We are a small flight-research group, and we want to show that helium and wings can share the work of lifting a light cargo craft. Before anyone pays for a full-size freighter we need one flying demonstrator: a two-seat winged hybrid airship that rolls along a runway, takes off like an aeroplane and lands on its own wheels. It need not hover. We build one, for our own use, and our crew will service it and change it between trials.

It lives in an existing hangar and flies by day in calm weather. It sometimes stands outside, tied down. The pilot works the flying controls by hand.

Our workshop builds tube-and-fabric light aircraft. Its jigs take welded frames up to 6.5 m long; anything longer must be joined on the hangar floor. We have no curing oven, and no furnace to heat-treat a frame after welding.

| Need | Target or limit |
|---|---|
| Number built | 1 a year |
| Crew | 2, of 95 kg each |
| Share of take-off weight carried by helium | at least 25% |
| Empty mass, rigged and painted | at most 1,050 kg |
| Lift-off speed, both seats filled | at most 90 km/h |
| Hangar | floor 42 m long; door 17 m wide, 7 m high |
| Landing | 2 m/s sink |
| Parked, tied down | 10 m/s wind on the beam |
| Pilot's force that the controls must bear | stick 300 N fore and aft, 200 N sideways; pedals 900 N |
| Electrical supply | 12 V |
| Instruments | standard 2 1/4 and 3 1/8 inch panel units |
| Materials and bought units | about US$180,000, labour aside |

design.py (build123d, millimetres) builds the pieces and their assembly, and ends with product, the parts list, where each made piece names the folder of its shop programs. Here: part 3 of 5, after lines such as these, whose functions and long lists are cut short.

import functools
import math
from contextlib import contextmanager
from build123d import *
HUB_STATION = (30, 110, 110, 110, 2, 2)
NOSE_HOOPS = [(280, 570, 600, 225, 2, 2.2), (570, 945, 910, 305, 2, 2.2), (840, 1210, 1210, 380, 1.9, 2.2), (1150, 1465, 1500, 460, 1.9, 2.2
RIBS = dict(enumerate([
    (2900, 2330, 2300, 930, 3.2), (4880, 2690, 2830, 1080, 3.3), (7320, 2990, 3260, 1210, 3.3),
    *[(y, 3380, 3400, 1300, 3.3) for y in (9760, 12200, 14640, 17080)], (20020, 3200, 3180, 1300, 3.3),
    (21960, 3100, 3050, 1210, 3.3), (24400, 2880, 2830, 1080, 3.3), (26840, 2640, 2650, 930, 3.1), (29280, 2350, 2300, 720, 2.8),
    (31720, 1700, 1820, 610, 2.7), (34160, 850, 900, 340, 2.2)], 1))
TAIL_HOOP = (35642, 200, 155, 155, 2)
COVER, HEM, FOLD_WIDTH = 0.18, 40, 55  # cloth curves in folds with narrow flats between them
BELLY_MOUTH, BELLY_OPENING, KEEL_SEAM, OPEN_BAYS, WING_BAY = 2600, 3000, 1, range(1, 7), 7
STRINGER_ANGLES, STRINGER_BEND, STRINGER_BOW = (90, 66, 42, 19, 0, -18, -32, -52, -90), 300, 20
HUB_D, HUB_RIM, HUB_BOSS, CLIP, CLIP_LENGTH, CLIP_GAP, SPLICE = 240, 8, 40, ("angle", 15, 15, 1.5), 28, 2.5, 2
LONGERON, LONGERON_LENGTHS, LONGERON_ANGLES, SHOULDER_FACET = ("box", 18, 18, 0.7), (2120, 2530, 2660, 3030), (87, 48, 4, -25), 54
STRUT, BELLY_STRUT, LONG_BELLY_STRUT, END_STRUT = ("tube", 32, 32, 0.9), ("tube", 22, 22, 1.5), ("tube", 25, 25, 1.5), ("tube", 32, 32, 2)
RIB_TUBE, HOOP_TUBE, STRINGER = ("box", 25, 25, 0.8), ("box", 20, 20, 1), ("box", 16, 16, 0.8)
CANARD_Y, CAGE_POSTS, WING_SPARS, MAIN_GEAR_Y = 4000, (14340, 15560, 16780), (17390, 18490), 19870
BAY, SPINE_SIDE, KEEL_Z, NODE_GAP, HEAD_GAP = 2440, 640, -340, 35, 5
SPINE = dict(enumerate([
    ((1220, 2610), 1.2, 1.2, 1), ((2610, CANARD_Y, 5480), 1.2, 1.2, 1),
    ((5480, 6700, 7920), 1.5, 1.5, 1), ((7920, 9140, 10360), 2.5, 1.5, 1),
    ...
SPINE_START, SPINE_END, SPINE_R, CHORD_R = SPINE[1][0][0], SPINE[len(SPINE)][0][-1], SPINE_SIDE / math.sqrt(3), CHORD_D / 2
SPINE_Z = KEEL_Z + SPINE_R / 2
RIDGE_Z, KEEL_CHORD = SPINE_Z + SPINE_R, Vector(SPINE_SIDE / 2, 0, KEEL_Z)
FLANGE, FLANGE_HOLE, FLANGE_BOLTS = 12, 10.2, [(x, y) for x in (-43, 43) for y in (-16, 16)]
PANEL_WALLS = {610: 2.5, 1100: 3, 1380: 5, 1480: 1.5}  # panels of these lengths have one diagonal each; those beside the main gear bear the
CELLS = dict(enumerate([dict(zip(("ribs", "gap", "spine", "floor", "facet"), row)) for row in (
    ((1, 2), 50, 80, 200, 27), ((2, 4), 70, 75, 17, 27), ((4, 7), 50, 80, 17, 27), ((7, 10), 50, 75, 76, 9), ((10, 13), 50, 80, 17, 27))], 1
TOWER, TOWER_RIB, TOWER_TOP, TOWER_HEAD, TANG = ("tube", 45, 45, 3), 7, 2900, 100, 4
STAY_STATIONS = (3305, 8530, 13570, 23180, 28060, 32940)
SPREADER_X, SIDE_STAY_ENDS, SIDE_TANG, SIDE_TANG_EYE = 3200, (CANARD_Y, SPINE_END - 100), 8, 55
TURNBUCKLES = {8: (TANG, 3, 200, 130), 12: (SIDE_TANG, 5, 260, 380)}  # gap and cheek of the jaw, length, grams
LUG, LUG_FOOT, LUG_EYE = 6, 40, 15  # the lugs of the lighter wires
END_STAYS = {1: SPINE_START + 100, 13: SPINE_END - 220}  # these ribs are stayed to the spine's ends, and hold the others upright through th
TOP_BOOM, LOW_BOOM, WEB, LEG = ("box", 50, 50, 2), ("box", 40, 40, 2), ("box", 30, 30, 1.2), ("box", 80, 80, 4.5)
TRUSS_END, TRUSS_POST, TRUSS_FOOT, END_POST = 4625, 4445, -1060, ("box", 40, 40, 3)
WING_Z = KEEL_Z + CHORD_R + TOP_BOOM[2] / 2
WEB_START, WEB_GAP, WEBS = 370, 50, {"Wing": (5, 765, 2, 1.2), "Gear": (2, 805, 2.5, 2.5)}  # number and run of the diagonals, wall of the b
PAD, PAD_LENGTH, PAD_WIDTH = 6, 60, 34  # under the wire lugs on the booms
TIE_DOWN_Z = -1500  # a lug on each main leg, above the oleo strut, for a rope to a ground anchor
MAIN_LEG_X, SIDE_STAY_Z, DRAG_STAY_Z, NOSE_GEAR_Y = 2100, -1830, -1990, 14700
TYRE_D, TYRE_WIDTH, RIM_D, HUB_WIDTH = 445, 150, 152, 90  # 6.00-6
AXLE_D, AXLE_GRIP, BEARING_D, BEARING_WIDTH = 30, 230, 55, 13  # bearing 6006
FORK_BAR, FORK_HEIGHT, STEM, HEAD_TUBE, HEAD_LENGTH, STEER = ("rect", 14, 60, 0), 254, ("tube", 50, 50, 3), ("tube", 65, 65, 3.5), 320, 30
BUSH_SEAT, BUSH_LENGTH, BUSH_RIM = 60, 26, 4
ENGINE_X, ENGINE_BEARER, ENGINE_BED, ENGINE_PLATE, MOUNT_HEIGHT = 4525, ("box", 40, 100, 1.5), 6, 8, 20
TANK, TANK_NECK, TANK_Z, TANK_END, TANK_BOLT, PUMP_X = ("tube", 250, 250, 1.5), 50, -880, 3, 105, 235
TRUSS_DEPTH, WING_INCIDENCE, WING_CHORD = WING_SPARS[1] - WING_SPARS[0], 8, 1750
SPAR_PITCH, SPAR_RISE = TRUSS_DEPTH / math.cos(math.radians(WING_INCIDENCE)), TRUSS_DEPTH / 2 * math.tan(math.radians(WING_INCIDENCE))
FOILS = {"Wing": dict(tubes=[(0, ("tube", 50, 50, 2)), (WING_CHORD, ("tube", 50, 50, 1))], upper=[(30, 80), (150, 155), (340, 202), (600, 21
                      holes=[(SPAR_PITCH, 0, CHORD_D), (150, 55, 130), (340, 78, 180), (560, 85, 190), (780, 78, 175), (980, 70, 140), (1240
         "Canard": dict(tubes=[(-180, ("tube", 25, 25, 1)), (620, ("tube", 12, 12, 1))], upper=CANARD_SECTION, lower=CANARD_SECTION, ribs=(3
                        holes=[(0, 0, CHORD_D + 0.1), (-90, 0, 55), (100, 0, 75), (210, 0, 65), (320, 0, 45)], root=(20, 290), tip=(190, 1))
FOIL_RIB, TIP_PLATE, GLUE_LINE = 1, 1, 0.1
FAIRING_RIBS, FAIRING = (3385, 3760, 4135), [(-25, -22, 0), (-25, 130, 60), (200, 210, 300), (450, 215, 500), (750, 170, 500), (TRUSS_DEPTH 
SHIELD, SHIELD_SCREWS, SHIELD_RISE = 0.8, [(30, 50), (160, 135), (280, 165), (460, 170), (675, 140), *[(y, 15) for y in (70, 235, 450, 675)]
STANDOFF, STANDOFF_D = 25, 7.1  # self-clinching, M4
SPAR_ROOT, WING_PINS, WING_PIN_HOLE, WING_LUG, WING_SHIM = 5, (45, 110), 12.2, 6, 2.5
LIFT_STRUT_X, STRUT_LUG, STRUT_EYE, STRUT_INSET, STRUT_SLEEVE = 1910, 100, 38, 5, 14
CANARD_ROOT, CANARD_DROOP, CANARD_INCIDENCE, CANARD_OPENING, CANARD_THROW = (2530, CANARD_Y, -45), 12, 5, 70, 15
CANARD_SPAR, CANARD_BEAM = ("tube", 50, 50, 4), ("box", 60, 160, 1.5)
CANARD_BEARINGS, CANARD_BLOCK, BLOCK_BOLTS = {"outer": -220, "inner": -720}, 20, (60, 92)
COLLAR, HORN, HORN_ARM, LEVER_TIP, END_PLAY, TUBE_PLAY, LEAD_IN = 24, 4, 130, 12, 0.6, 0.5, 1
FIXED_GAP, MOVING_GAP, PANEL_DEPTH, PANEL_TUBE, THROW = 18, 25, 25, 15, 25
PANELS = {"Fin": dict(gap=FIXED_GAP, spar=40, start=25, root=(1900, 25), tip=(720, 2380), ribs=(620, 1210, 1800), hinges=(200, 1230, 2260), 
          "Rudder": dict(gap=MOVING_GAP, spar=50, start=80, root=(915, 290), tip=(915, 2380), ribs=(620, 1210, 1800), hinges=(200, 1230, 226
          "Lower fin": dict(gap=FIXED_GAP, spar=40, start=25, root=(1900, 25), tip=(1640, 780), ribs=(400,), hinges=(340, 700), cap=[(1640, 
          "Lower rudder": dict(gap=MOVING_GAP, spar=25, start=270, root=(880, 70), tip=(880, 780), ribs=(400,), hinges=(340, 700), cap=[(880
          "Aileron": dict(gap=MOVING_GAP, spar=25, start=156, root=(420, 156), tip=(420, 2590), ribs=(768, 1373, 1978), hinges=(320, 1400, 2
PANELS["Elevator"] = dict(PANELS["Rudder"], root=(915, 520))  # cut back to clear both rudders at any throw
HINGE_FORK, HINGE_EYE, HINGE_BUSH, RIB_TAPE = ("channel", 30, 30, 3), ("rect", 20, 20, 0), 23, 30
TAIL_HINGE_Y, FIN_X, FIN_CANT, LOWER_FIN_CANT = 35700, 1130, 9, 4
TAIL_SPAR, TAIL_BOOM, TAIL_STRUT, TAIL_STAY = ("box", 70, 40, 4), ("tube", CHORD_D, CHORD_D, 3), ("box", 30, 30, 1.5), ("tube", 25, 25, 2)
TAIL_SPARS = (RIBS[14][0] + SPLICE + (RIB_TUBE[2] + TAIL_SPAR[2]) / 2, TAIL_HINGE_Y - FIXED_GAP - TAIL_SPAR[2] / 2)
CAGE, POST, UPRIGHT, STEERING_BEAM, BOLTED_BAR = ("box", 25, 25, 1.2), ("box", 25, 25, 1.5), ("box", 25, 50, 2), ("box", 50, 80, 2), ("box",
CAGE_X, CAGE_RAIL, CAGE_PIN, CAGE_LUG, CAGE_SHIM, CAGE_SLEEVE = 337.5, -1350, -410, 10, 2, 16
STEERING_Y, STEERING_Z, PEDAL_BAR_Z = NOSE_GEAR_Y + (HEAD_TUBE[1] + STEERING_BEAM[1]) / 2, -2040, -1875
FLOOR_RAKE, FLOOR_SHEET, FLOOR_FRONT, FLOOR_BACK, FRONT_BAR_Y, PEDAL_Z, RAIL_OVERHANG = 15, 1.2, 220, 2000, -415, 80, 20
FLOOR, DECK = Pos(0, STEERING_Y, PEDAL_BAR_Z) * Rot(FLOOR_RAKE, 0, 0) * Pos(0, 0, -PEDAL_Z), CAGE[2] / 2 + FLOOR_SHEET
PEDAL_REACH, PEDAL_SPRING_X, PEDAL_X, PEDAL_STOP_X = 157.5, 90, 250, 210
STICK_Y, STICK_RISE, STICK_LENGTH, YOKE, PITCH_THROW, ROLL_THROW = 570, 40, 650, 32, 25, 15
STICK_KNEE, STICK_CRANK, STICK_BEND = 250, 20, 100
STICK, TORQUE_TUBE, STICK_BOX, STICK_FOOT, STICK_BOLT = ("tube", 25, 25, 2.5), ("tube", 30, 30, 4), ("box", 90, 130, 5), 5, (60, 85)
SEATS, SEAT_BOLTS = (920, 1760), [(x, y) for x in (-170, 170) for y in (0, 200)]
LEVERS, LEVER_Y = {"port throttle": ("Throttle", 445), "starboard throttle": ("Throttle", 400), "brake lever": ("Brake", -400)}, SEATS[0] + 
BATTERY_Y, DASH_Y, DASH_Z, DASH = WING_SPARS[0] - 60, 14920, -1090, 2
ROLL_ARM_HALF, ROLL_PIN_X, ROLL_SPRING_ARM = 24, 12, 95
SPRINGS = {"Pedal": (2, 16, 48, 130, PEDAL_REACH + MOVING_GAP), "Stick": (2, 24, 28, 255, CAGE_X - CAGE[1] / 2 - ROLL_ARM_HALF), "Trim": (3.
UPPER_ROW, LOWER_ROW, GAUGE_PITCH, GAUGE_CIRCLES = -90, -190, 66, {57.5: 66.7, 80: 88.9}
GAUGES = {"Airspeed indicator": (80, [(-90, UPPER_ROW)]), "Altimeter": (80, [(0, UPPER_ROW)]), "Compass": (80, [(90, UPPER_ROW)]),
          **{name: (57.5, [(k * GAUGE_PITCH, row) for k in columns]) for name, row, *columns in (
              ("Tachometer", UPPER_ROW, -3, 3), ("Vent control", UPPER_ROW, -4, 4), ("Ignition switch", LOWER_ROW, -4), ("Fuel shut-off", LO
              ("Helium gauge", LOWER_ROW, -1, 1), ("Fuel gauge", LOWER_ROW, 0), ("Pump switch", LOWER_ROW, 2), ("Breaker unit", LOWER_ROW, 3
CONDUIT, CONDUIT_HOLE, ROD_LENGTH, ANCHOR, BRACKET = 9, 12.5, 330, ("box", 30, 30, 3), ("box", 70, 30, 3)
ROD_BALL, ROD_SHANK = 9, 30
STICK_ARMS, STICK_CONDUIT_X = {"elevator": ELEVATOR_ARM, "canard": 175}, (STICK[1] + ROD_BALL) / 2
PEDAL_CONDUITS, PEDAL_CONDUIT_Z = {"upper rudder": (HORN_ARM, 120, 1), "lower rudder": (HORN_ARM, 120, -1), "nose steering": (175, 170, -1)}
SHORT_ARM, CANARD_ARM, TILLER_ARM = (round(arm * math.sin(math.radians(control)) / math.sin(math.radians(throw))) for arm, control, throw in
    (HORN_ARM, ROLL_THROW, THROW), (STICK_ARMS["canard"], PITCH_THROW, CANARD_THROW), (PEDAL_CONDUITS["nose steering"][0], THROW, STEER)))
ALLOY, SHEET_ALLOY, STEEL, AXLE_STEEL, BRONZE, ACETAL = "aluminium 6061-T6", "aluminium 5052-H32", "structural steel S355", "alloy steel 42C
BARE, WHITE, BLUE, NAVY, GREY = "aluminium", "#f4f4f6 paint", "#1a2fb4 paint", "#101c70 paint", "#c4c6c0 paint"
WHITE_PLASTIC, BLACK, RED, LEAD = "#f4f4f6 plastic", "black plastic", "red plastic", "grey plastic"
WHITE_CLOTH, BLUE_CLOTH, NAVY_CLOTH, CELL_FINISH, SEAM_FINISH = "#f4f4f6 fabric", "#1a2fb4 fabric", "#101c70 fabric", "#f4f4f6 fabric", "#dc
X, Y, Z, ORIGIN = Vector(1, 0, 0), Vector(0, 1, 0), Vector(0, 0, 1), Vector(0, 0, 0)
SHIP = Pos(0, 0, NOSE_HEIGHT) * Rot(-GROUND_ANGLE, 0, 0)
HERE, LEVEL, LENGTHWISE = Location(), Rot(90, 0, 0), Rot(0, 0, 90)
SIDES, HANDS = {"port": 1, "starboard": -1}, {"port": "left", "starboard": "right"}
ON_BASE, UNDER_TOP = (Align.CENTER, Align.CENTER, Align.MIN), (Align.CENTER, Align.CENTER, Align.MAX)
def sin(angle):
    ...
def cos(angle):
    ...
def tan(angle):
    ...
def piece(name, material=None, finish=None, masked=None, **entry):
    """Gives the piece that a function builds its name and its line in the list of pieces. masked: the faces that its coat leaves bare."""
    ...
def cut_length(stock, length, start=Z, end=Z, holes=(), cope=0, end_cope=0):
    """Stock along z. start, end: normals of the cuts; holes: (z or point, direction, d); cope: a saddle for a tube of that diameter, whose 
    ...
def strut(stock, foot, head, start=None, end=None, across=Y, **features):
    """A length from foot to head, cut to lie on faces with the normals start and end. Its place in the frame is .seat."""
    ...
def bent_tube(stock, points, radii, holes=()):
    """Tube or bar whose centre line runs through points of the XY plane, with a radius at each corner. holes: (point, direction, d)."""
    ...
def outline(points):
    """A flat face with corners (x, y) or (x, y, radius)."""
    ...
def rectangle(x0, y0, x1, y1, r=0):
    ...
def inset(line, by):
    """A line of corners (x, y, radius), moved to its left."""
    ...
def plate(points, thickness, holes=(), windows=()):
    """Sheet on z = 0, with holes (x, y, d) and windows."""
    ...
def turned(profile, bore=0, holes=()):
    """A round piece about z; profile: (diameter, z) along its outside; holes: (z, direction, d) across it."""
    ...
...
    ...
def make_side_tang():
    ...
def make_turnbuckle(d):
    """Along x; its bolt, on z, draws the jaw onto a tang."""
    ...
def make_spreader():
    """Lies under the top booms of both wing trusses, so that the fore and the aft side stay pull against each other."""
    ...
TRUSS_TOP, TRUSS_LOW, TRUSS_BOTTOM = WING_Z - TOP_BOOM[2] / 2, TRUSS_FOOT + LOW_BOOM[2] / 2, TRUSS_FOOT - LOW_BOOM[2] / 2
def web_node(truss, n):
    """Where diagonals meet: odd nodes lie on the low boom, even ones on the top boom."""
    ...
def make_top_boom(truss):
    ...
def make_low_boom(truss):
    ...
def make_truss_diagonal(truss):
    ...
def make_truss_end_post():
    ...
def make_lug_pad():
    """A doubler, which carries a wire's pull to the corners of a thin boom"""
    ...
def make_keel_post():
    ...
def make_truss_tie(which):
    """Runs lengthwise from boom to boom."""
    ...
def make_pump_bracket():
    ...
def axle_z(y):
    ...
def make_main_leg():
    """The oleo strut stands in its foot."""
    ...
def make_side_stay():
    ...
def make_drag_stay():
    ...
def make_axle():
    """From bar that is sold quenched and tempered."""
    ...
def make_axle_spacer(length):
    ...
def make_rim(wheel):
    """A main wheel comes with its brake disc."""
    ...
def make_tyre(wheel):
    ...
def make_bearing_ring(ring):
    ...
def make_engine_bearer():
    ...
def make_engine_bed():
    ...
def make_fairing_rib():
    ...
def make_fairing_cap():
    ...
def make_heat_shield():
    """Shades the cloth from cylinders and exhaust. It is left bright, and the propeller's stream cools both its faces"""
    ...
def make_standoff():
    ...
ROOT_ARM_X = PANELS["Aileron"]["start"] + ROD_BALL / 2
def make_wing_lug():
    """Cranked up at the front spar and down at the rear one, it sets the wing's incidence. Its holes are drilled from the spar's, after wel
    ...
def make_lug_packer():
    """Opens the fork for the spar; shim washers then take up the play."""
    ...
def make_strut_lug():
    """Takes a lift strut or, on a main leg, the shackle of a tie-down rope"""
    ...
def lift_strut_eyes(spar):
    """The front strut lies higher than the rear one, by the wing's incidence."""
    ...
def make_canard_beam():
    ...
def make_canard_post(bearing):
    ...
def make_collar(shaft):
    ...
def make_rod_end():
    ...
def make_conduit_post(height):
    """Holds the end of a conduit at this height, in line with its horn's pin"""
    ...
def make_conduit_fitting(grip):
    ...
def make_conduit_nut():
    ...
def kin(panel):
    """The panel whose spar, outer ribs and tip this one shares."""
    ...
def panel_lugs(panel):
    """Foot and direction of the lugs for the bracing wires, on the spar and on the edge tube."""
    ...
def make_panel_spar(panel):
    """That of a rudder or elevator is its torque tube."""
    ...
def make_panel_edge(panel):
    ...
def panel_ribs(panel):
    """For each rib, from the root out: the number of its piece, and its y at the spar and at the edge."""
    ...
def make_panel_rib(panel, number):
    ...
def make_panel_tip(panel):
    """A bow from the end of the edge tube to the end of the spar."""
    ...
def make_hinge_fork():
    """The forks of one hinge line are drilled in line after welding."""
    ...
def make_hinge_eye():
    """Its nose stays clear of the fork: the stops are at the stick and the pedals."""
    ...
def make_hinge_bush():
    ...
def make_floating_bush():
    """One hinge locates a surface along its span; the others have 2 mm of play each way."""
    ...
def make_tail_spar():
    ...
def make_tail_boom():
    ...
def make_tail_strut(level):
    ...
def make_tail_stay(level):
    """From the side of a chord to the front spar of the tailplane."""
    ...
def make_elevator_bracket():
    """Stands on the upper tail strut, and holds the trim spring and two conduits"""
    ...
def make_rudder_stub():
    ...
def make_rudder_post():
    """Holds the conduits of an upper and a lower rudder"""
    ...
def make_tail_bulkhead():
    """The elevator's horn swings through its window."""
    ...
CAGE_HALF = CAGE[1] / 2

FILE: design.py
CAGE_INSIDE = CAGE_X - CAGE_HALF


def cockpit_lug(**opening):
    top = KEEL_Z - CHORD_R - CAGE_PIN
    return plate([(-50, top), (-24, -20, 14), (24, -20, 14), (50, top)], CAGE_LUG, **opening)


@piece("Cockpit lug", ALLOY, BARE)
def make_cockpit_lug():
    return cockpit_lug(holes=[(0, 0, 10.5)])


@piece("Cockpit slotted lug", ALLOY, BARE)
def make_slotted_lug():
    """The middle posts locate the cockpit; the others have 4 mm of play fore and aft."""
    return cockpit_lug(windows=[rectangle(-9.25, -5.25, 9.25, 5.25, 5)])


FLOOR_UP = FLOOR.z_axis.direction


def floor_rail(y, above=0):
    """The point at this station that lies so far above the axis of the port floor rail."""
    return Vector(CAGE_X, y, FLOOR.position.Z + (y - FLOOR.position.Y) * tan(FLOOR_RAKE) + above / cos(FLOOR_RAKE))


@piece("Cockpit post {0}", STEEL, GREY)
def make_cockpit_post(number):
    y = CAGE_POSTS[number - 1]
    return strut(POST, (CAGE_X, y, CAGE_PIN + 22), floor_rail(y, CAGE_HALF), end=FLOOR_UP, across=X, holes=[(22, Y, CAGE_SLEEVE + 0.2)])


@piece("Crush sleeve", STEEL, GREY)
def make_crush_sleeve():
    """Passes through both walls of a post's head, and is welded flush."""
    return turned([(CAGE_SLEEVE, 0), (CAGE_SLEEVE, POST[1] - 0.5), (CAGE_SLEEVE - 1, POST[1])], bore=11)


@piece("Cockpit rail", STEEL, GREY)
def make_cockpit_rail():
    return strut(CAGE, (CAGE_X, CAGE_HALF, 0), (CAGE_X, CAGE_POSTS[1] - CAGE_POSTS[0] - CAGE_HALF, 0), across=X)


@piece("Cockpit {0} floor rail", STEEL, GREY)
def make_floor_rail(which):
    way, post = {"fore": (-1, CAGE_POSTS[0]), "aft": (1, CAGE_POSTS[-1])}[which]
    return strut(POST, floor_rail(STEERING_Y + way * UPRIGHT[2] / 2), floor_rail(post + way * RAIL_OVERHANG), Y, across=X)


@piece("Cockpit steering brace", STEEL, GREY)
def make_steering_brace():
    return strut(UPRIGHT, (CAGE_X, STEERING_Y, STEERING_Z - STEERING_BEAM[2] / 2), (CAGE_X, STEERING_Y, CAGE_RAIL - CAGE_HALF))


@piece("Cockpit nose brace", STEEL, GREY)
def make_nose_brace():
    return strut(CAGE, floor_rail(STEERING_Y - 45, CAGE_HALF), (CAGE_X, CAGE_POSTS[0] + 32, CAGE_RAIL - CAGE_HALF), FLOOR_UP, Z, across=X)


@piece("Cockpit dash post", STEEL, GREY)
def make_dash_post():
    return strut(CAGE, (CAGE_X, DASH_Y, CAGE_RAIL + CAGE_HALF), (CAGE_X, DASH_Y, DASH_Z + CAGE_HALF))


@piece("Cockpit spring post", STEEL, GREY)
def make_spring_post():
    """Holds a spring that centres the stick, and an aileron's conduit."""
    holes = [((0, 0, 20 + HORN_ARM - ROLL_SPRING_ARM), X, 6.6), ((0, (HORN + ROD_BALL) / 2, 20), X, CONDUIT_HOLE)]
    post = strut(UPRIGHT, (CAGE_X, 0, DECK + STICK_RISE + HORN_ARM + 20), (CAGE_X, 0, CAGE_HALF), holes=holes)
    post.middle = LENGTHWISE
    return post

@piece("Cockpit side", "fabric", WHITE_CLOTH)
def make_cockpit_side():
    """Closes the wedge between the sill and the floor. It is notched for the levers' bearers, and has a hole for the aileron's conduit."""
    fore, aft, half = STEERING_Y - UPRIGHT[2] / 2, CAGE_POSTS[-1] + CAGE_HALF, CAGE_HALF + 4
    notches = [(FLOOR * Pos(0, LEVER_Y + y + s * half, z)).position for _, y, _ in LEVER_FEET for s, z in ((-1, -CAGE_HALF), (-1, half), (1, half), (1, -CAGE_HALF))]
    points = [floor_rail(fore, -CAGE_HALF), *notches, floor_rail(aft, -CAGE_HALF), *[Vector(0, y, CAGE_RAIL + CAGE_HALF) for y in (aft, fore)]]
    conduit = (FLOOR * Pos(ROLL_CONDUIT)).position
    return plate([(p.Y, p.Z) for p in points], COVER, [(conduit.Y, conduit.Z, 26)])


STEERING_CONDUIT_X = TILLER_ARM - 10


@piece("Cockpit {0} bar", STEEL, GREY)
def make_cockpit_bar(which):
    """The seat bar has the holes for the stick's foot too, and so serves for every cross bar but the pedals'."""
    way, *bolts = {"seat": (X, STICK_BOLT[0], SEAT_BOLTS[-1][0]), "pedal": (Y, 50, PEDAL_SPRING_X)}[which]
    holes = [(x, 6.6) for x in bolts] + [(STEERING_CONDUIT_X, CONDUIT_HOLE)] * (which == "pedal")
    return strut(BOLTED_BAR, (-CAGE_INSIDE, 0, 0), (CAGE_INSIDE, 0, 0), holes=[(CAGE_INSIDE + s * x, way, d) for x, d in holes for s in (1, -1)])


@piece("Cockpit conduit post", STEEL, GREY)
def make_pedal_post():
    """Stands on the front bar, and holds the conduits that come from the rudder bar."""
    top = PEDAL_CONDUIT_Z + 16
    return strut(BOLTED_BAR, (0, 0, PEDAL_Z + top), (0, 0, CAGE_HALF), holes=[(top + s * PEDAL_CONDUIT_Z, Y, CONDUIT_HOLE) for s in (1, -1)])


@piece("Lever bearer", STEEL, GREY)
def make_lever_bearer():
    """Carries the levers outside the frame, so that the passenger's feet can lie beside the front seat."""
    root, places = CAGE_X + CAGE_HALF, sorted({abs(x) for _, x in LEVERS.values()})
    return strut(BOLTED_BAR, (root, 0, 0), (places[-1] + 18, 0, 0), holes=[(x - root, X, 6.6) for x in places])


@piece("Steering beam", STEEL, GREY)
def make_steering_beam():
    return strut(STEERING_BEAM, (-CAGE_INSIDE, 0, 0), (CAGE_INSIDE, 0, 0), across=Z)


@piece("Pedal stop", STEEL, GREY)
def make_pedal_stop():
    """The rudder bar comes to lie on its slanted end."""
    length = PEDAL_REACH + (MOVING_GAP - PEDAL_STOP_X * sin(THROW)) / cos(THROW)
    return strut(BOLTED_BAR, (PEDAL_STOP_X, 0, 0), (PEDAL_STOP_X, length, 0), end=Vector(sin(THROW), cos(THROW)), across=Z)


STICK_BOLTS = [(s * STICK_BOLT[0], t * STICK_BOLT[1]) for s in (-1, 1) for t in (-1, 1)]
LEVER_FEET, BATTERY_FEET = [(0, SEATS[0] + y - LEVER_Y, 0) for _, y in SEAT_BOLTS[:2]], [(s * STICK_BOLT[0], 0, 0) for s in (-1, 1)]


@piece("Cockpit floor", SHEET_ALLOY, BARE)
def make_cockpit_floor():
    holes = [(x, STICK_Y + y) for x, y in STICK_BOLTS] + [(x, at + y) for at in SEATS for x, y in SEAT_BOLTS]
    return plate(rectangle(5 - CAGE_INSIDE, FLOOR_FRONT - CAGE_HALF, CAGE_INSIDE - 5, FLOOR_BACK, 10), FLOOR_SHEET, [(x, y, 6.6) for x, y in holes])


@piece("Seat", SHEET_ALLOY, "dark grey paint", bought="reclined aluminium bucket seat 420 mm with lap harness", grams=4500)
def make_seat():
    with BuildPart() as bucket:
        extrude(Plane.YZ * outline([(-170, 85, 2), (-30, 0, 30), (240, 0, 30), (590, 580, 2), (535, 615, 30), (215, 160, 120), (-145, 135, 20)]), 210, both=True)
        extrude(Plane.YZ * outline([*inset([(-310, 170, 0), (-30, 0, 30), (240, 0, 30), (660, 696, 0)], 3), (-310, 700)]), 207, both=True, mode=Mode.SUBTRACT)
        with Locations(SEAT_BOLTS):
            Cylinder(3.3, 10, mode=Mode.SUBTRACT)
    return bucket.part


GATE_HEIGHT = round((STICK_BOX[2] / 2 - STICK_BOX[3] - STICK[1] / 2 / cos(PITCH_THROW)) / tan(PITCH_THROW))
STICK_PIN = STICK_BOX[2] / 2 + BUSH_RIM + END_PLAY + COLLAR / 2
ROLL_ARM_Y = STICK_Y + STICK_PIN + (COLLAR + HORN) / 2
PITCH_ARM_Z, PITCH_ARM_END = 62, -290


@piece("Stick box", ALLOY, BARE)
def make_stick_box():
    """Its rim stops the stick in pitch and in roll. The pivot bolt is reached through its sides."""
    axis = STICK_RISE - STICK_FOOT
    return cut_length(STICK_BOX, axis + GATE_HEIGHT, holes=[(axis, Y, TORQUE_TUBE[1] + 8), (axis, X, 30)])


@piece("Stick foot", ALLOY, BARE)
def make_stick_foot():
    x, y = (half + 15 for half in STICK_BOLT)
    return plate(rectangle(-x, -y, x, y, 12), STICK_FOOT, [*[(*at, 6.6) for at in STICK_BOLTS], (0, 0, 60)])


@piece("Stick bush", ACETAL, WHITE_PLASTIC)
def make_stick_bush():
    """A collar keeps it in the box's wall."""
    d = TORQUE_TUBE[1]
    return turned([(d + 20, -BUSH_RIM), (d + 20, 0), (d + 7.9, 0), (d + 7.9, 11), (d + 6.5, 12)], bore=d + TUBE_PLAY)


@piece("Pitch conduit arm", ALLOY, BARE)
def make_pitch_arm():
    return strut(LOW_BOOM, (0, -STICK_BOX[2] / 2, PITCH_ARM_Z), (0, PITCH_ARM_END, PITCH_ARM_Z), across=X)


@piece("Pitch conduit bracket", ALLOY, BARE)
def make_pitch_bracket():
    y, top = PITCH_ARM_END - BRACKET[2] / 2, max(STICK_ARMS.values()) + 14
    holes = [((s * STICK_CONDUIT_X, 0, top - arm), Y, CONDUIT_HOLE) for arm in STICK_ARMS.values() for s in (1, -1)]
    return strut(BRACKET, (0, y, top), (0, y, PITCH_ARM_Z - 26), holes=holes)


@piece("Torque tube", STEEL, "zinc steel")
def make_torque_tube():
    half = STICK_PIN + 22
    return strut(TORQUE_TUBE, (0, -half, 0), (0, half, 0), across=X, holes=[(half - STICK_PIN, Y, 6.1), (half, Y, 8.1), (half + STICK_PIN, Y, 6.1)])


@piece("Stick yoke", STEEL, GREY, masked="the pivot's holes")
def make_stick_yoke():
    return cut_length(("channel", 40, 45, 4.7), 30, holes=[((0, YOKE, 15), X, 8.1)])


STICK_TOP = Pos(0, 0, STICK_KNEE) * Rot(-STICK_CRANK, 0, 0) * Pos(0, 0, STICK_LENGTH - STICK_KNEE)


@piece("Stick", STEEL, GREY, masked="the holes for the rod ends' bolts")
def make_stick():
    """Cranked toward the pilot. One bolt takes the elevator's two rod ends, and another those of the canards."""
    top = STICK_TOP.position
    return bent_tube(STICK, [(0, YOKE), (0, STICK_KNEE), (top.Y, top.Z)], [STICK_BEND], [(Y * arm, Z, 6.1) for arm in STICK_ARMS.values()])


@piece("Stick grip", "rubber", "black rubber", bought="rubber hand grip for 25 mm tube", grams=60)
def make_stick_grip():
    with BuildPart() as grip:
        add(turned([(38, -110), (32, -100), (36, -50), (33, 0), (24, 8)]))
        Cylinder(12.1, 110, align=UNDER_TOP, mode=Mode.SUBTRACT)
    return grip.part


@piece("Rudder bar", ALLOY, BARE)
def make_rudder_bar():
    x, half = MOVING_GAP + WEB[1] / 2, PEDAL_X + 50
    holes = [(HORN_ARM, Y), (PEDAL_CONDUITS["nose steering"][0], Y), (PEDAL_SPRING_X, X)]
    return strut((*WEB[:3], 4), (x, 0, -half), (x, 0, half), holes=[(half + s * z, way, 6.1) for z, way in holes for s in (1, -1)])


@piece("Pedal", ALLOY, BARE)
def make_pedal():
    return plate(rectangle(-45, -25, 45, 70, 15), 6, [(x, 45, 20) for x in (-20, 20)])


@piece("Instrument panel", SHEET_ALLOY, BARE)
def make_instrument_panel():
    """Standard 2 1/4 and 3 1/8 inch instrument holes, with four screws on circles of 2 5/8 and 3 1/2 inch."""
    holes = [(x, 0, 6.6) for x, _ in SEAT_BOLTS[::2]]
    for d, places in GAUGES.values():
        holes += [hole for x, y in places for hole in ((x, y, d), *[(x + u, y + v, 4.5) for u, v, _ in gauge_screws(d)])]
    return plate(rectangle(-302, -230, 302, CAGE_HALF, 12), DASH, holes)


def gauge_screws(d):
    return [(GAUGE_CIRCLES[d] / 2 * cos(a), GAUGE_CIRCLES[d] / 2 * sin(a), 0) for a in range(45, 360, 90)]


@piece("{0}", "ABS", BLACK, bought="{0} for light aircraft, panel unit", grams=350)
def make_gauge(name):
    """A helium gauge has a selector, and a vent control a pull, for each of the five cells of its side."""
    d = GAUGES[name][0]
    with BuildPart() as gauge:
        extrude(outline(rectangle(-d / 2 - 2, -d / 2 - 2, d / 2 + 2, d / 2 + 2, 5)), 12, dir=-Z)
        Cylinder(d / 2 - 1, 70, align=UNDER_TOP)
        Cylinder(d / 2 - 0.3, 4, align=ON_BASE)
        if name.endswith("switch"):
            with Locations((-12, 0, 0), (12, 0, 0)):
                Cone(2, 3.5, 22, align=ON_BASE)
        if name in ("Vent control", "Breaker unit"):
            with PolarLocations(18, len(CELLS) if name == "Vent control" else 5):
                Cylinder(5, 18, align=ON_BASE)
        if name == "Fuel shut-off":
            Cylinder(12, 22, align=ON_BASE)
        with Locations(gauge_screws(d)):
            Cylinder(2, 10, align=UNDER_TOP, mode=Mode.SUBTRACT)
    gauge.part.threads = tapped(4, gauge_screws(d), -Z, 10)
    return gauge.part


@piece("{0} quadrant", ALLOY, "black paint", bought="{0} lever unit with friction lock", grams=380, threads=tapped(6, LEVER_FEET, Z, 17))
def make_quadrant(kind):
    """The brake's holds the master cylinder."""
    with BuildPart() as quadrant:
        extrude(Plane.YZ * outline([(-55, 0), (55, 0), (55, 80, 45), (-55, 80, 45)]), 16, both=True)
        Box(32, 2 * LEVER_FEET[1][1] + 24, 19, align=ON_BASE)
        with Locations((0, 0, 20)):
            Box(6.2, 120, 70, align=ON_BASE, mode=Mode.SUBTRACT)
        with Locations(Plane((0, 0, 45), z_dir=X)):
            Cylinder(5.05, 40, mode=Mode.SUBTRACT)
        with Locations(LEVER_FEET):
            Cylinder(3, 17, align=ON_BASE, mode=Mode.SUBTRACT)
    return quadrant.part


@piece("{0} lever", ALLOY, BARE, bought="{0} lever unit with friction lock", grams=120)
def make_quadrant_lever(kind):
    with BuildPart() as lever:
        extrude(Plane.YZ * outline(rectangle(-10, 33, 10, 300, 8)), 3, both=True)
        with Locations(Plane((0, 0, 45), z_dir=X)):
            Cylinder(5, 32)
        with Locations(Plane((0, 0, 300), z_dir=X)):
            Cylinder(15, 40)
    return lever.part


@piece("Battery", "ABS", "red plastic", bought="sealed lead battery 12 V 18 Ah in a box with master contactor, 125 A starter fuse and 15 A panel fuse", grams=7000, threads=tapped(6, BATTERY_FEET, Z, 12))
def make_battery():
    with BuildPart() as battery:
        extrude(outline(rectangle(-92, -40, 92, 40, 5)), 170, dir=Z)
        with Locations((-70, 0, 170), (70, 0, 170)):
            Cylinder(7, 12, align=ON_BASE)
        with Locations(BATTERY_FEET):
            Cylinder(3, 12, align=ON_BASE, mode=Mode.SUBTRACT)
    return battery.part


@piece("Battery tray", ALLOY, BARE)
def make_battery_tray():
    return plate(rectangle(-98, -45, 98, WING_SPARS[0] - BATTERY_Y + 12, 8), TANG, [(x, y, 6.6) for x, y, _ in BATTERY_FEET])


@piece("Pitot head", ALLOY, BARE, bought="pitot-static head 200 mm, M6 foot", grams=80, threads=tapped(6, [(0, 0, 0)], Z, 17))
def make_pitot_head():
    with BuildPart() as head:
        add(turned([(20, 0), (20, 50), (8, 60), (8, 196), (4, 200)]))
        Cylinder(3, 17, align=ON_BASE, mode=Mode.SUBTRACT)
    return head.part


@piece("{0} spring", "spring steel", "steel")
def make_spring(use):
    """Two springs centre the pedals and two the stick; the trim spring bears the elevator's weight"""
    wire, outside, _, _, length = SPRINGS[use]
    spring = turned([(outside, 0), (outside, length)], outside - 2 * wire)
    spring.sizes = SPRINGS[use]
    return spring


@piece("Pedal foot", ALLOY, BARE)
def make_pedal_foot():
    return plate(rectangle(-65, -22, 65, 22, 6), WING_LUG, [(x, 0, 6.6) for x in (-50, 50)])


@piece("Pedal arm", ALLOY, BARE)
def make_pedal_arm():
    return strut((*WEB[:3], 2), (WING_LUG - PEDAL_REACH, 0), (-FIXED_GAP, 0))


# ---------------------------------------------------------------- Putting it together

PIECES, COPIES, BODIES, JOINS, JOINTS, STOPS, COUPLES, HOOKED, DRIVES, CABLES = {}, {}, {"frame": []}, [], [], [], [], [], [], []
FRAMES, STEPS, HAND = [(HERE, "frame")], [[]], [1]
EYES, HOLES = {}, {}  # where the wires and rods of the port side end (body, place, point), and the axis of each hole


@contextmanager
def within(place=HERE, body=None):
    """Places and directions inside are given from this place, and copies belong to this body."""
    FRAMES.append((FRAMES[-1][0] * place, body or FRAMES[-1][1]))
    yield
    FRAMES.pop()


def both_sides():
    """Runs what is written for the port side, and then its mirror image."""
    for side, HAND[0] in SIDES.items():
        yield side
    HAND[0] = 1


def handed(v):
    return Vector(HAND[0] * v.X, v.Y, v.Z)


def point(*at):
    return (SHIP * Pos(handed((FRAMES[-1][0] * Pos(*at)).position))).position


def direction(way):
    return [round(v, 8) for v in point(way.normalized()) - point(ORIGIN)]


def seat(at, z=Z, x=None):
    return Plane(at, x_dir=x, z_dir=z).location


def across(y, z=0):
    """The place of a flat piece or a bow that stands across the ship: its x to port, its y up, its z forward."""
    return seat((0, y, z), -Y, X)


def step(names, way, travel):
    if way is None or not any("put" in earlier for earlier in STEPS[-1]):
        return {"put": names}
    return {"put": names, "in_place": way} if isinstance(way, str) else {"put": names, "from": direction(way), "travel": travel}


@contextmanager
def aside(name, way, travel):
    """What is fitted inside is built aside, and then comes to its place from this way."""
    STEPS.append([])
    yield
    steps = STEPS.pop()
    STEPS[-1] += [{"group": name, "steps": steps}, step(["@" + name], way, travel)]


def fit(part, place=HERE, way=Z, travel=100, together=False, **joins):
    """Adds a copy, its step of the order (together: in the step before), and its joins to earlier copies; gives its name."""
    middle = getattr(part, "middle", HERE)
    plane = Plane(FRAMES[-1][0] * place * getattr(part, "seat", HERE) * middle)
    PIECES[part.label] = part.entry
    COPIES.setdefault(part.label, []).append((SHIP * seat(handed(plane.origin), handed(plane.z_dir), handed(plane.x_dir)) * middle.inverse(), part))
    name = f"{part.label}-{len(COPIES[part.label])}"
    BODIES.setdefault(FRAMES[-1][1], []).append(name)
    if together:
        STEPS[-1][-1]["put"].append(name)
    else:
        STEPS[-1].append(step([name], way, travel))
    JOINS.extend([name, other, kind] for kind, others in joins.items() for other in ([others] if isinstance(others, str) else others))
    return name


def screw(d, length, head, way):
    return fit(make_screw(d, length), seat(head, way), way, length + 5)


def bolt(d, length, head, way, grip):
    """A screw that comes from this way, and its nut beyond the grip."""
    screw(d, length, head, way)
    fit(make_flange_nut() if d == 10 else make_lock_nut(d), seat(Vector(head) - way * grip, -way), -way, length - grip + 5)


def clinch_standoffs(at, way, rib):
    """A hand squeezer presses a heat shield's standoffs this way through a welded rib. at: the origin of their pattern, on the rib's far face."""
    for k, (y, z) in enumerate(SHIELD_SCREWS):
        fit(make_standoff(), seat(at + (0, y, z), way), -way, STANDOFF + 5, k > 0, press=rib)


def fit_heat_shield(at, way):
    """Screws a heat shield to those standoffs."""
    with within(Pos(at + way * (STANDOFF + SHIELD / 2))):
        fit(make_heat_shield(), seat(X * -SHIELD / 2, X, Y), way, 20)
        for y, z in SHIELD_SCREWS:
            screw(4, 10, Vector(0, y, z) + way * SHIELD / 2, way)


def hold_conduit(at, way, grip):
    """A fitting that comes from this way into the hole whose middle is given, and its nut."""
    fit(make_conduit_fitting(ANCHOR[2]), seat(Vector(at) + way * grip / 2, way), way, ANCHOR[2] + 12)
    fit(make_conduit_nut(), seat(Vector(at) - way * grip / 2, -way), -way, 16)


def mark(key, at, hole=None):
    EYES[key] = (FRAMES[-1][1], FRAMES[-1][0], Vector(at))
    if hole:
        HOLES[key] = hole


def lug(key, foot, normal, along, on, make=make_wire_lug):
    """Welds a lug for a wire to a tube."""
    fit(make(), seat(foot, along.cross(normal), along) * Pos(0, 0, -LUG / 2), normal, 20, weld=on)
    mark(key, Vector(foot) + normal * LUG_EYE, along.cross(normal))


def padded_lug(key, foot, normal, along, on):
    """Welds a pad all round to a boom, and a lug to the pad."""
    pad = fit(make_lug_pad(), seat(foot, normal, along), normal, 20, weld=on)
    lug(key, Vector(foot) + normal * PAD, normal, along, pad)


def pin_turnbuckle(key, d, length, at, way, toward):
    """Bolts a turnbuckle, from this way, to the tang whose hole is given."""
    gap, cheek, reach, _ = TURNBUCKLES[d]
    run = (toward - at).normalized()
    fit(make_turnbuckle(d), seat(at, way, run), run, 5 * d)
    bolt(d, length, at + way * (gap / 2 + cheek), way, gap + 2 * cheek)
    mark((*key, "screw"), at + run * reach)
    mark((*key, "eye"), toward, way)


def rod_end(key, at, way, toward):
    """Lays a rod end, from this way, on the mouth of a lever's hole."""
    centre = Vector(at) + way * ROD_BALL / 2
    fit(make_rod_end(), seat(centre, way, toward), way, 15)
    mark(key, centre + toward * ROD_SHANK)


def pin_rod_end(key, at, way, toward, lever=HORN, length=25):
    rod_end(key, at, way, toward)
    bolt(6, length, Vector(at) + way * ROD_BALL, way, ROD_BALL + lever)


def hinge(name, axis, throw=None, at=ORIGIN, on="frame", stops=(), **more):
    JOINTS.append({"name": name, "type": "hinge", "on": on, "moves": name, "at": point(at), "axis": direction(axis), **({"range": [-throw, throw]} if throw else {}), **more})
    STOPS.extend({"joint": name, "at": s * throw, "between": pair} for s, pair in zip((-1, 1), stops))


def follows(name, control, ratio):
    """The ratio is true to within 7 per cent over the whole throw"""
    COUPLES.append({"follows": name, "drive": control, "ratio": ratio, "cable": True})


def hook_spring(use, anchor, way, body, comes_from, travel):
    """A spring that runs this way from its anchor on the frame to a body."""
    name = fit(make_spring(use), seat(anchor, way), comes_from, travel)
    HOOKED.append({"copy": name, "from": ["frame", point(anchor)], "to": [body, point(Vector(anchor) + way * SPRINGS[use][-1])]})
    return name


def copies(name):
    return [place * Part(part.wrapped) for place, part in COPIES[name]]


# The frame. Its aluminium is TIG-welded, before any cloth or plastic goes on, and is sized for the soft metal beside the welds.

def lace(length, near, far, chord, ties=()):
    """The diagonals and ties of one face, from the nodes of the near chord to the far one."""
    nodes, _, _, wall = SPINE[length]
    span = far - near
    web = [(make_spine_diagonal(b - a, PANEL_WALLS.get(b - a, wall)), y, way) for a, b in zip(nodes, nodes[1:]) for y, way in ((a, Y), (b, -Y))]
    web += [(make_spine_tie(), y, Y) for y in (SPINE_START + FLANGE + 14, *ties, SPINE_END - FLANGE - 14) if nodes[0] < y < nodes[-1]]
    return [fit(part, seat(near + Y * y, span, way.cross(span)), span, 30, k > 0, weld=chord) for k, (part, y, way) in enumerate(web)]


def build_spine():
    """Welded sections, bolted flange to flange. Gives each length's end, its chords, and its section's fore and aft flanges."""
    lines = {name: Vector(x, 0, z) for name, (x, z) in zip(("ridge", *SIDES), triangle(SPINE_R))}
    ridge, port, starboard = lines.values()
    spine = []
    for section, first in enumerate(list(SPINE)[::2], 1):
        with within(Pos(0, 0, SPINE_Z)):
            with aside(f"spine section {section}", Y, 200):
                chords, flanges = {name: [] for name in lines}, []

                def chord(name, way, web=()):
                    (start, end), (_, ridge_wall, keel_wall, _) = chord_ends(length), SPINE[length]
                    tube = make_spine_chord(end - start, ridge_wall if name == "ridge" else keel_wall)
                    chords[name].append(fit(tube, seat(lines[name] + Y * start, Y, Z), way, weld=[*web, *chords[name]]))
                    return chords[name][-1]

                for length in list(SPINE)[first - 1:first + 1]:
                    left = chord("port", X)
                    right = chord("starboard", -X, lace(length, port, starboard, left, CAGE_POSTS))
                    top = chord("ridge", Z, lace(length, port, ridge, left) + lace(length, starboard, ridge, right))
                    spine.append((SPINE[length][0][-1], dict(zip(lines, (top, left, right))), flanges))
                fore, aft = SPINE[first][0][0], spine[-1][0]
                for y, way, k in ((fore, -Y, 0), (aft, Y, -1)):
                    flanges.append({name: fit(make_spine_flange(), seat(line + Y * y, -way, Y.cross(line)), way, weld=chords[name][k]) for name, line in lines.items()})
            for line in [ridge, port, starboard] * (section > 1):
                with within(seat(line + Y * fore, Y, Y.cross(line))):
                    for at in FLANGE_BOLTS:
                        for part, way in ((make_flange_bolt(40), -Z), (make_flange_nut(), Z)):
                            fit(part, seat(Vector(at) + way * FLANGE, way), way, 55)
    return spine


def chords_at(spine, y):
    return next(chords for end, chords, _ in spine if y < end)


def build_tower(spine):
    """Gives its head."""
    y, z = RIBS[TOWER_RIB][0], TOWER_TOP + CHORD_R
    head = fit(make_tower_head(), across(y + TOWER_HEAD / 2, z), weld=fit(make_tower(), Pos(0, y, 0), weld=chords_at(spine, y)["ridge"]))
    for _ in both_sides():
        lug("tower", (CHORD_R + TANG, y, z), X, Z, fit(make_tower_tang(), seat((CHORD_R, y, z), X, Y), X, weld=head))
        for station in STAY_STATIONS:
            fit(make_tang(), seat((CHORD_R, station, RIDGE_Z), X, Y), X, weld=chords_at(spine, station)["ridge"])
    return head


def fit_turnbuckles():
    x, z = CHORD_R + TANG / 2, KEEL_Z - CHORD_R - SIDE_TANG / 2
    for station, (y, rise) in zip(STAY_STATIONS, TOWER_EYES):
        pin_turnbuckle(("stay", station), 8, 25, Vector(x, station, RIDGE_Z + TANG_EYE), X, Vector(x, RIBS[TOWER_RIB][0] + y, TOWER_TOP + CHORD_R + rise))
    for station, y in zip(SIDE_STAY_ENDS, WING_SPARS):
        pin_turnbuckle(("side stay", station), 12, 40, Vector(SPINE_SIDE / 2 + SIDE_TANG_EYE, station, z), -Z, Vector(SPREADER_X - SIDE_TANG_EYE, y, z))


def build_trusses(spine):
    """Two wing trusses and the gear's, each pushed through the spine in halves. Gives the booms and rib caps that carry each fairing."""
    tops, lows, fairings = ({side: [] for side in SIDES} for _ in range(3))
    for side in both_sides():
        for k, (truss, y) in enumerate([*[("Wing", y) for y in WING_SPARS], ("Gear", MAIN_GEAR_Y)]):
            keel = chords_at(spine, y)[side]
            with within(Pos(0, y, 0)):
                top = fit(make_top_boom(truss), way=X, travel=500, weld=[keel, *tops["port"][k:k + 1]])
                web = [fit(make_keel_post(), way=-Z, weld=keel)]
                web += [fit(make_truss_diagonal(truss), Pos(web_node(truss, n + 0.5), 0, 0) * Rot(0, 0, 180 * n), -Z, weld=top) for n in range(WEBS[truss][0])]
                web.append(fit(make_truss_end_post() if truss == "Wing" else make_main_leg(), way=X, travel=300, weld=top))
                low = fit(make_low_boom(truss), way=-Y, weld=web + lows["port"][k:k + 1])
                for end, z in (("head", KEEL_Z - 70), ("foot", TRUSS_LOW + 35)):
                    lug((y, end), ((SPINE_SIDE - WEB[1]) / 2, 0, z), -X, Z, web[0])
                if truss == "Wing":
                    inward = (Y, -Y)[k]
                    with within(seat((TRUSS_END, 0, WING_Z), -inward, X)):
                        for way in (Z, -Z):
                            packer = fit(make_lug_packer(), Pos(way * (CHORD_R + WING_SHIM / 2) - Z * WING_SHIM / 2), way, weld=top)
                            fit(make_wing_lug(), Pos(way * (CHORD_R + WING_SHIM + WING_LUG / 2) - Z * WING_LUG / 2), way, weld=packer)
                    fit(make_strut_lug(), seat(lift_strut_eyes(("front", "rear")[k])[0] - X * STRUT_EYE + inward * STRUT_INSET - Y * WING_LUG / 2, Y, Z), X, weld=web[-1])
                    for boom, stock, z in ((top, TOP_BOOM, WING_Z), (low, LOW_BOOM, TRUSS_FOOT)):
                        for x in sorted({x for bay in PLAN_BAYS[z] for x in bay}):
                            padded_lug((x, y, z), Vector(x, 0, z) + inward * stock[1] / 2, inward, X, boom)
                    fit(make_tang(), seat(Vector(TANK_BOLT, 0, TRUSS_FOOT) + inward * LOW_BOOM[1] / 2, inward, Z.cross(inward)), inward, weld=low)
                else:
                    fit(make_side_stay(), way=Y, weld=[web[-1], low])
                    fit(make_drag_stay(), way=-Z, weld=[web[-1], lows[side][1]])
                    fit(make_strut_lug(), seat((MAIN_LEG_X + LEG[1] / 2, -LUG / 2, TIE_DOWN_Z), Y, Z), X, weld=web[-1])
            tops[side].append(top)
            lows[side].append(low)
        fit(make_pump_bracket(), PUMP_PLACE, Y, weld=lows[side][0])
        padded_lug(("cockpit stay", "aft"), (CAGE_X, WING_SPARS[0] - LOW_BOOM[1] / 2, TRUSS_FOOT), -Y, X, lows[side][0])
        spreader = fit(make_spreader(), way=-Y, travel=1300, weld=tops[side][:2])
        for station, y in zip(SIDE_STAY_ENDS, WING_SPARS):
            for x, at, along, on in ((SPREADER_X, y, -Y, spreader), (SPINE_SIDE / 2, station, Y, chords_at(spine, station)[side])):
                fit(make_side_tang(), seat((x, at, KEEL_Z - CHORD_R), -Z, along), -Z, 50, weld=on)
        for x in (web_node("Wing", 1), TRUSS_POST):
            fit(make_truss_tie("low"), Pos(x, 0, 0), -Z, weld=lows[side][:2])
        for x in (WEB_START, TRUSS_POST - WEB_GAP):
            fit(make_truss_tie("raked"), Pos(x, 0, 0), -Z, weld=[lows[side][0], tops[side][1]])
        for which, other in (("top", tops[side][0]), ("gear top", tops[side][2]), ("gear raked", lows[side][2])):
            fit(make_truss_tie(which), Pos(web_node("Wing", 2) + (WEB[1] + 5) * (which == "gear top"), 0, 0), weld=[tops[side][1], other])
        fairings[side] = tops[side][:2]
        for x in FAIRING_RIBS:
            with within(Pos(x, WING_SPARS[0], WING_Z)):
                rib = fit(make_fairing_rib(), seat(X * -FOIL_RIB / 2, X, Y), weld=tops[side][:2])
                fairings[side].append(fit(make_fairing_cap(), weld=rib))
        clinch_standoffs(FAIRING_SHIELD_AT, X, rib)
        with within(ENGINE_BED_PLACE):
            bearers = [fit(make_engine_bearer(), Pos(x, 0, 0) * across(TRUSS_DEPTH + CHORD_R, -ENGINE_BEARER[2] / 2), weld=tops[side][:2]) for x in (-65, 65)]
            fit(make_engine_bed(), weld=bearers)
    fit(make_battery_tray(), BATTERY_PLACE * Pos(0, 0, -TANG), weld=[low[0] for low in lows.values()])
    return fairings


# The bays between the two wing trusses that are crossed with wires
PLAN_BAYS = {WING_Z: [(WEB_START + WEB_GAP, web_node("Wing", 2) - WEB[1] - LUG_FOOT), (web_node("Wing", 2) + WEB_GAP, SPREADER_X), (SPREADER_X, TRUSS_POST - 2 * WEB_GAP)],
             TRUSS_FOOT: [(WEB_START + WEB_GAP, web_node("Wing", 1) - WEB_GAP)]}
BATTERY_PLACE = Pos(0, BATTERY_Y, TRUSS_LOW + TANG)
PUMP_PLACE = seat((PUMP_X, WING_SPARS[0] + LOW_BOOM[1] / 2, TRUSS_FOOT), Y, -X)
AILERON_POST, AILERON_POST_PLACE = SHORT_ARM - WEB[1] // 2, seat((ROOT_ARM_X, WING_CHORD + CHORD_R + FIXED_GAP - ROD_LENGTH, -WEB[1] / 2), -Z, -X)
CANARD_POST, CANARD_POST_PLACE = CANARD_ARM - CANARD_BEAM[1] // 2, seat((1718, CANARD_Y + CANARD_BEAM[1] / 2, KEEL_Z + 100), Y, -X) * Rot(0, 0, CANARD_DROOP)
ENGINE_BED_PLACE = Pos(ENGINE_X, WING_SPARS[0], WING_Z + TOP_BOOM[2] / 2 + ENGINE_BEARER[2])
CANARD_PLACE = Pos(*CANARD_ROOT) * Rot(0, CANARD_DROOP, 0)
WING_PLACE = Pos(TRUSS_END, WING_SPARS[0], WING_Z + SPAR_RISE) * Rot(-WING_INCIDENCE, 0, 0)
WING_SHIELD_AT, FAIRING_SHIELD_AT = X * (FOILS["Wing"]["ribs"][0] + FOIL_RIB), Vector(FAIRING_RIBS[-1] - FOIL_RIB / 2, WING_SPARS[0], WING_Z + SHIELD_RISE)


def hinge_line(at, span):
    """A place with x aft and y along the hinge line."""
    return seat(at, Y.cross(span), Y)

AILERON_LINE = WING_PLACE * hinge_line((0, WING_CHORD + CHORD_R + FIXED_GAP, 0), X)
TAIL_LINES = {name: (hinge_line((FIN_X, TAIL_HINGE_Y, 0), span), fixed, moving) for name, span, fixed, moving in (
    ("elevator", X, "Fin", "Elevator"),
    ("upper rudder", Vector(sin(FIN_CANT), 0, cos(FIN_CANT)), "Fin", "Rudder"),
    ("lower rudder", Vector(sin(LOWER_FIN_CANT), 0, -cos(LOWER_FIN_CANT)), "Lower fin", "Lower rudder"))}
AHEAD = Rot(0, 180, 0)


def build_carriers(spine):
    """The canards' beam with its posts, and the lugs for the cockpit and for the hull's end stays."""
    chords = chords_at(spine, CANARD_Y)
    beam = fit(make_canard_beam(), Pos(0, CANARD_Y, 0), X, 2900, weld=[chords[side] for side in SIDES])
    for side in both_sides():
        for bearing in CANARD_BEARINGS:
            fit(make_canard_post(bearing), CANARD_PLACE, weld=beam)
        fit(make_conduit_post(CANARD_POST), CANARD_POST_PLACE, Y, weld=beam)
        for y in CAGE_POSTS:
            part = make_cockpit_lug() if y == CAGE_POSTS[1] else make_slotted_lug()
            fit(part, seat((CAGE_INSIDE - CAGE_SHIM - CAGE_LUG, y, CAGE_PIN), X, Y), -Z, weld=chords_at(spine, y)[side])
        y = SPINE[6][0][0] + NODE_GAP
        lug(("cockpit stay", "fore"), (SPINE_SIDE / 2, y, KEEL_Z - CHORD_R), -Z, Y, chords_at(spine, y)[side])
        for rib, y in END_STAYS.items():
            lug((rib, "keel chord"), (SPINE_SIDE / 2 + CHORD_R, y, KEEL_Z), X, Y, chords_at(spine, y)[side])
    for rib, y in END_STAYS.items():
        lug((rib, "ridge"), (0, y, RIDGE_Z + CHORD_R), Z, Y, chords_at(spine, y)["ridge"])


def build_rib(rib, spine, tower):
    """Gives its upper and lower bows, and the outrigger of each side."""
    chords, bows = chords_at(spine, RIBS[rib][0]), {"upper": [], "lower": []}
    with within(Pos(0, RIBS[rib][0], 0)):
        post = fit(make_king_post(rib if rib == TOWER_RIB else next(k for k in RIBS if RIBS[k][2] == RIBS[rib][2])), weld=tower if rib == TOWER_RIB else chords["ridge"])
        splice = fit(make_splice_plate(), Pos(0, 0, RIBS[rib][2] - RIB_TUBE[1] / 2 - SPLICE), weld=post)
        for side in both_sides():
            outrigger = make_outrigger(twin(rib) if rib in OPEN_BAYS else rib)
            bows[side], belly_strut = (fit(part, way=part.seat.z_axis.direction, travel=12, weld=chords[side]) for part in (outrigger, make_belly_strut(RIBS[rib][3])))
            bows["lower"].append(fit(make_rib_bow(twin(rib), "lower"), across(0), Y, 50, weld=[belly_strut, *bows["lower"]]))
            bows["upper"].append(fit(make_rib_bow(twin(rib), "upper"), across(0), Z, weld=[splice, bows["lower"][-1], *bows["upper"]]))
            JOINS.append([bows[side], bows[outrigger_bow(rib)][-1], "weld"])
            lug((rib, "keel"), (120, 0, RIB_TUBE[1] / 2 - RIBS[rib][3]), Z, X, bows["lower"][-1])
            for name, rise in [("under", -60), ("over", 60)][:1 + (rib in BRACED_RIBS)]:
                low, high = (outrigger_end(rib, rise + s * LUG / 2) for s in (-1, 1))
                lug((rib, name), (low + high) / 2, (high - low).normalized().cross(Y), Y, bows[outrigger_bow(rib)][-1])
    for k, _ in enumerate(both_sides()):
        if rib in BRACED_RIBS:
            lug((rib, "crown"), (STRUT[1] / 2, RIBS[rib][0], RIBS[rib][2] - 42), X, Z, post)
        if rib in END_STAYS:
            shoulder, normal = on_flat(rib, "upper", SHOULDER_FACET, -RIB_TUBE[1] / 2)
            lug((rib, "shoulder"), shoulder, -normal, Y, bows["upper"][k])
    return bows


BRACED_RIBS = {rib for cell in CELLS.values() for rib in cell["ribs"]}  # no cell lies across these


def radial(angle, y=0, aside_by=0):
    """A place with x out from the hull's axis at this angle and y aft."""
    out = Vector(cos(angle), 0, sin(angle))
    return seat(Y * y + out.cross(Y) * aside_by, out.cross(Y), out)


def clip_stringers(station, size, frame, stringers):
    """A clip ties each stringer to this hoop or rib."""
    for k, side in enumerate(both_sides()):
        for angle, stringer in stringers[side].items():
            level, beside = stringer_level(angle), STRINGER[2] / 2
            foot = max(reach(station, level, CLIP_GAP, angle, beside + s) for s in (0, CLIP[1]))
            bow_under = frame[level][-1 if k or angle == 90 else 0]
            with within(radial(angle, station[0], beside)):
                fit(make_stringer_clip(), seat((foot, -size / 2, 0), X, Z), X, 60, weld=[stringer, bow_under])


def fit_longerons(ribs, ahead):
    """Slides them into the newest bay, where they lap those ahead; in odd bays they are clipped to both ribs."""
    bay, tubes = len(ribs) - 1, []
    for k, _ in enumerate(both_sides()):
        for angle in LONGERON_ANGLES:
            (fore, aft), level, side = longeron_line(bay, angle), stringer_level(angle), math.copysign(LONGERON[2] / 2, angle)
            run, length = (aft - fore).normalized(), next(length for length in LONGERON_LENGTHS if length > (aft - fore).length + 2 * RIB_TUBE[2])
            with within(radial(angle, 0, 0 if bay % 2 else -2 * side)):
                tubes.append(fit(make_longeron(length), seat((fore + aft) / 2, run, Z), run if len(ribs) < len(RIBS) else -run, length + 100, weld=ahead[len(tubes):][:1]))
            for rib, way, axis in [(bay, Y, fore), (bay + 1, -Y, aft)] * (bay % 2):
                tube_edge = axis.X + (LONGERON[1] + run.X * way.Y * (RIB_TUBE[2] + CLIP[2])) / 2 / run.Y
                middle = X * (tube_edge + reach(RIBS[rib], level, -RIB_TUBE[1] / 2, angle, side)) / 2 + way * RIB_TUBE[2] / 2
                with within(radial(angle, RIBS[rib][0], side)):
                    fit(make_stringer_clip(), seat(middle, Z.cross(way) * side, Z * side) * Pos(0, 0, -CLIP_LENGTH / 2), way, 30, weld=[tubes[-1], ribs[rib - 1][level][k]])
    return tubes


def build_nose(flanges, first_rib):
    """Gives the frames of the nose, from the hub to the first rib."""
    struts = [fit(make_nose_strut("upper"), way=-Y, weld=flanges["ridge"]), *[fit(make_nose_strut("lower"), way=-Y, weld=flanges[side]) for side in both_sides()]]
    stringers, hoops = {side: {} for side in SIDES}, []
    with aside("nose", -Y, 3200):
        hub = fit(make_nose_hub(), across(HUB_STATION[0]), weld=struts)
        for side in both_sides():
            for number, angle in enumerate(STRINGER_ANGLES, 1):
                if side == "port" or abs(angle) < 90:
                    stringers[side][angle] = fit(make_nose_stringer(number), radial(angle), -Y, weld=hub)
        for hoop, station in enumerate(NOSE_HOOPS, 1):
            upper = fit(make_nose_hoop(hoop, "upper"), across(station[0]), Y, 3000)
            hoops.append({"upper": [upper], "lower": [fit(make_nose_hoop(hoop, "lower"), across(station[0]), Y, 3000, weld=upper)]})
            clip_stringers(station, HOOP_TUBE[1], hoops[-1], stringers)
    clip_stringers(RIBS[1], RIB_TUBE[1], first_rib, stringers)
    return hub, hoops


def panel_frame(panel):
    """Gives the spar, the edge tube, the ribs and the tip."""
    spar = fit(make_panel_spar(kin(panel)))
    ribs = [fit(make_panel_rib(kin(panel) if number > 1 else panel, number), Pos(0, y, 0), weld=spar) for number, y, _ in panel_ribs(panel)]
    members = [spar, fit(make_panel_edge(panel), way=X, weld=ribs), *ribs]
    if PANELS[panel]["cap"]:
        members.append(fit(make_panel_tip(kin(panel)), Pos(0, PANELS[panel]["tip"][1], 0), weld=members[:2]))
    return members


def hinge_forks(stations, spar):
    return [fit(make_hinge_fork(), seat((-FIXED_GAP, y, -PANEL_DEPTH / 2), Z, -Y), X, 60, weld=spar) for y in stations]


def hinge_eyes(stations, spar):
    return [fit(make_hinge_eye(), Pos(0, y, 0), -X, weld=spar) for y in stations]


def hinge_bushes(stations, eyes):
    for y, eye in zip(stations, eyes):
        fit(make_hinge_bush() if y == stations[0] else make_floating_bush(), seat((0, y, 0), Y), -Y, 30, press=eye)


def hinge_pins(stations):
    for y in stations:
        bolt(6, 40, (0, y + HINGE_FORK[1] / 2, 0), Y, HINGE_FORK[1])


def bulkhead_place(up, aft):
    return across(TAIL_HOOP[0] + aft, up * TAIL_SPAR[1] / 2) * Rot(0, 0, 90 - 90 * up)


def build_tail_frame(chords, flanges):
    """Gives the last rib, the bulkheads, and the spars, booms and frames of the fixed surfaces."""
    struts = [fit(make_tail_strut("upper"), way=Y, weld=flanges["ridge"]), *[fit(make_tail_strut("lower"), way=Y, weld=flanges[side]) for side in both_sides()]]
    stays = [fit(make_tail_stay(level), way=X, weld=chords[on]) for side in both_sides() for level, on in (("upper", "ridge"), ("lower", side))]
    spars = [fit(make_tail_spar(), Pos(0, TAIL_SPARS[0], 0), X, 2200, weld=stays), fit(make_tail_spar(), Pos(0, TAIL_SPARS[1], 0), Y, weld=struts)]
    fit(make_elevator_bracket(), weld=struts[0])
    bows, booms, surfaces = {"upper": [], "lower": []}, {}, {}
    for side in both_sides():
        splice = fit(make_splice_plate(), seat((RIBS[14][1] + 16, RIBS[14][0] + RIB_TUBE[2] / 2, 0), Y, Z), -Y, weld=spars[0])
        bows["lower"].append(fit(make_rib_bow(14, "lower"), across(RIBS[14][0]), -Z, weld=[splice, *bows["lower"]]))
        bows["upper"].append(fit(make_rib_bow(14, "upper"), across(RIBS[14][0]), weld=[splice, bows["lower"][-1], *bows["upper"]]))
        booms[side] = boom = fit(make_tail_boom(), way=X, weld=spars)
        fit(make_rudder_post(), way=-X, weld=fit(make_rudder_stub(), way=-X, weld=boom))
        for s in (1, -1):
            lug(("tail spar", s), (TAIL_HOOP[1] - LUG_FOOT / 2, TAIL_SPARS[1], s * TAIL_SPAR[1] / 2), Z * s, X, spars[1])
        for name, (line, panel, _) in TAIL_LINES.items():
            with within(line), aside(f"frame before the {side} {name}", Y, 100):
                with within(AHEAD):
                    surfaces[side, name] = members = panel_frame(panel)
                    for (which, (at, along)), tube in zip(panel_lugs(panel).items(), members):
                        for s in (1, -1):
                            lug((name, which, s), at + Z * s * PANEL_DEPTH / 2, Z * s, along, tube)
                hinge_forks(PANELS[panel]["hinges"], members[0])
            JOINS.append([members[2], boom, "weld"])
    bulkheads = {level: fit(make_tail_bulkhead(), bulkhead_place(s, COVER + TIP_PLATE), Z * s, weld=spars[1]) for level, s in (("upper", 1), ("lower", -1))}
    return bows, bulkheads, (spars, booms, surfaces)


# Cockpit, tank and landing gear

def pinned_collar(shaft, name, arm=None):
    """A collar on z, pinned through its shaft, with an arm toward x."""
    with aside(f"{name} collar", Z, 60):
        collar = fit(make_collar(shaft))
        if arm:
            fit(arm, Pos(0, 0, COLLAR), weld=collar)
    bolt(6, shaft + 30, (0, shaft / 2 + 10, COLLAR / 2), Y, shaft + 20)


def build_wheel(name, kind, way):
    """A wheel about z, with its two bearings and the spacer between them."""
    carrier, inner = FRAMES[-1][1], HUB_WIDTH / 2 - BEARING_WIDTH
    with aside(name, way, 320):
        with within(body=name):
            rim = fit(make_rim(kind))
            fit(make_tyre(kind), together=True)
        for end in (-Z, Z):
            with within(body=name):
                fit(make_bearing_ring("outer"), seat(end * inner, end), end, press=rim)
            fit(make_bearing_ring("inner"), seat(end * inner, end), together=True)
            if end == -Z:
                fit(make_axle_spacer(2 * inner), Pos(0, 0, -inner), Z, 140)
    hinge(name, Z * HAND[0], on=carrier)


def fit_axle(head):
    fit(make_axle(), Pos(0, 0, head), -Z, AXLE_GRIP + 40)


def axle_nut(face):
    fit(make_washer(20), Pos(0, 0, face), Z, 50)
    fit(make_lock_nut(20), Pos(0, 0, face + WASHERS[20][2]), Z, 50)


NOSE_AXLE = Pos(0, NOSE_GEAR_Y, axle_z(NOSE_GEAR_Y))
FORK_TOP = FORK_HEIGHT + FORK_BAR[1] / 2
HEAD_FOOT = FORK_TOP + 12
RUDDER_BAR_LINE = hinge_line((0, CAGE_HALF + PEDAL_REACH, PEDAL_Z), Z)
TILLER_Z = HEAD_FOOT + HEAD_LENGTH + BUSH_RIM + END_PLAY + COLLAR + HORN / 2
FRONT_BAR_Z = round(axle_z(NOSE_GEAR_Y) + TILLER_Z + (HORN + ROD_BALL) / 2)
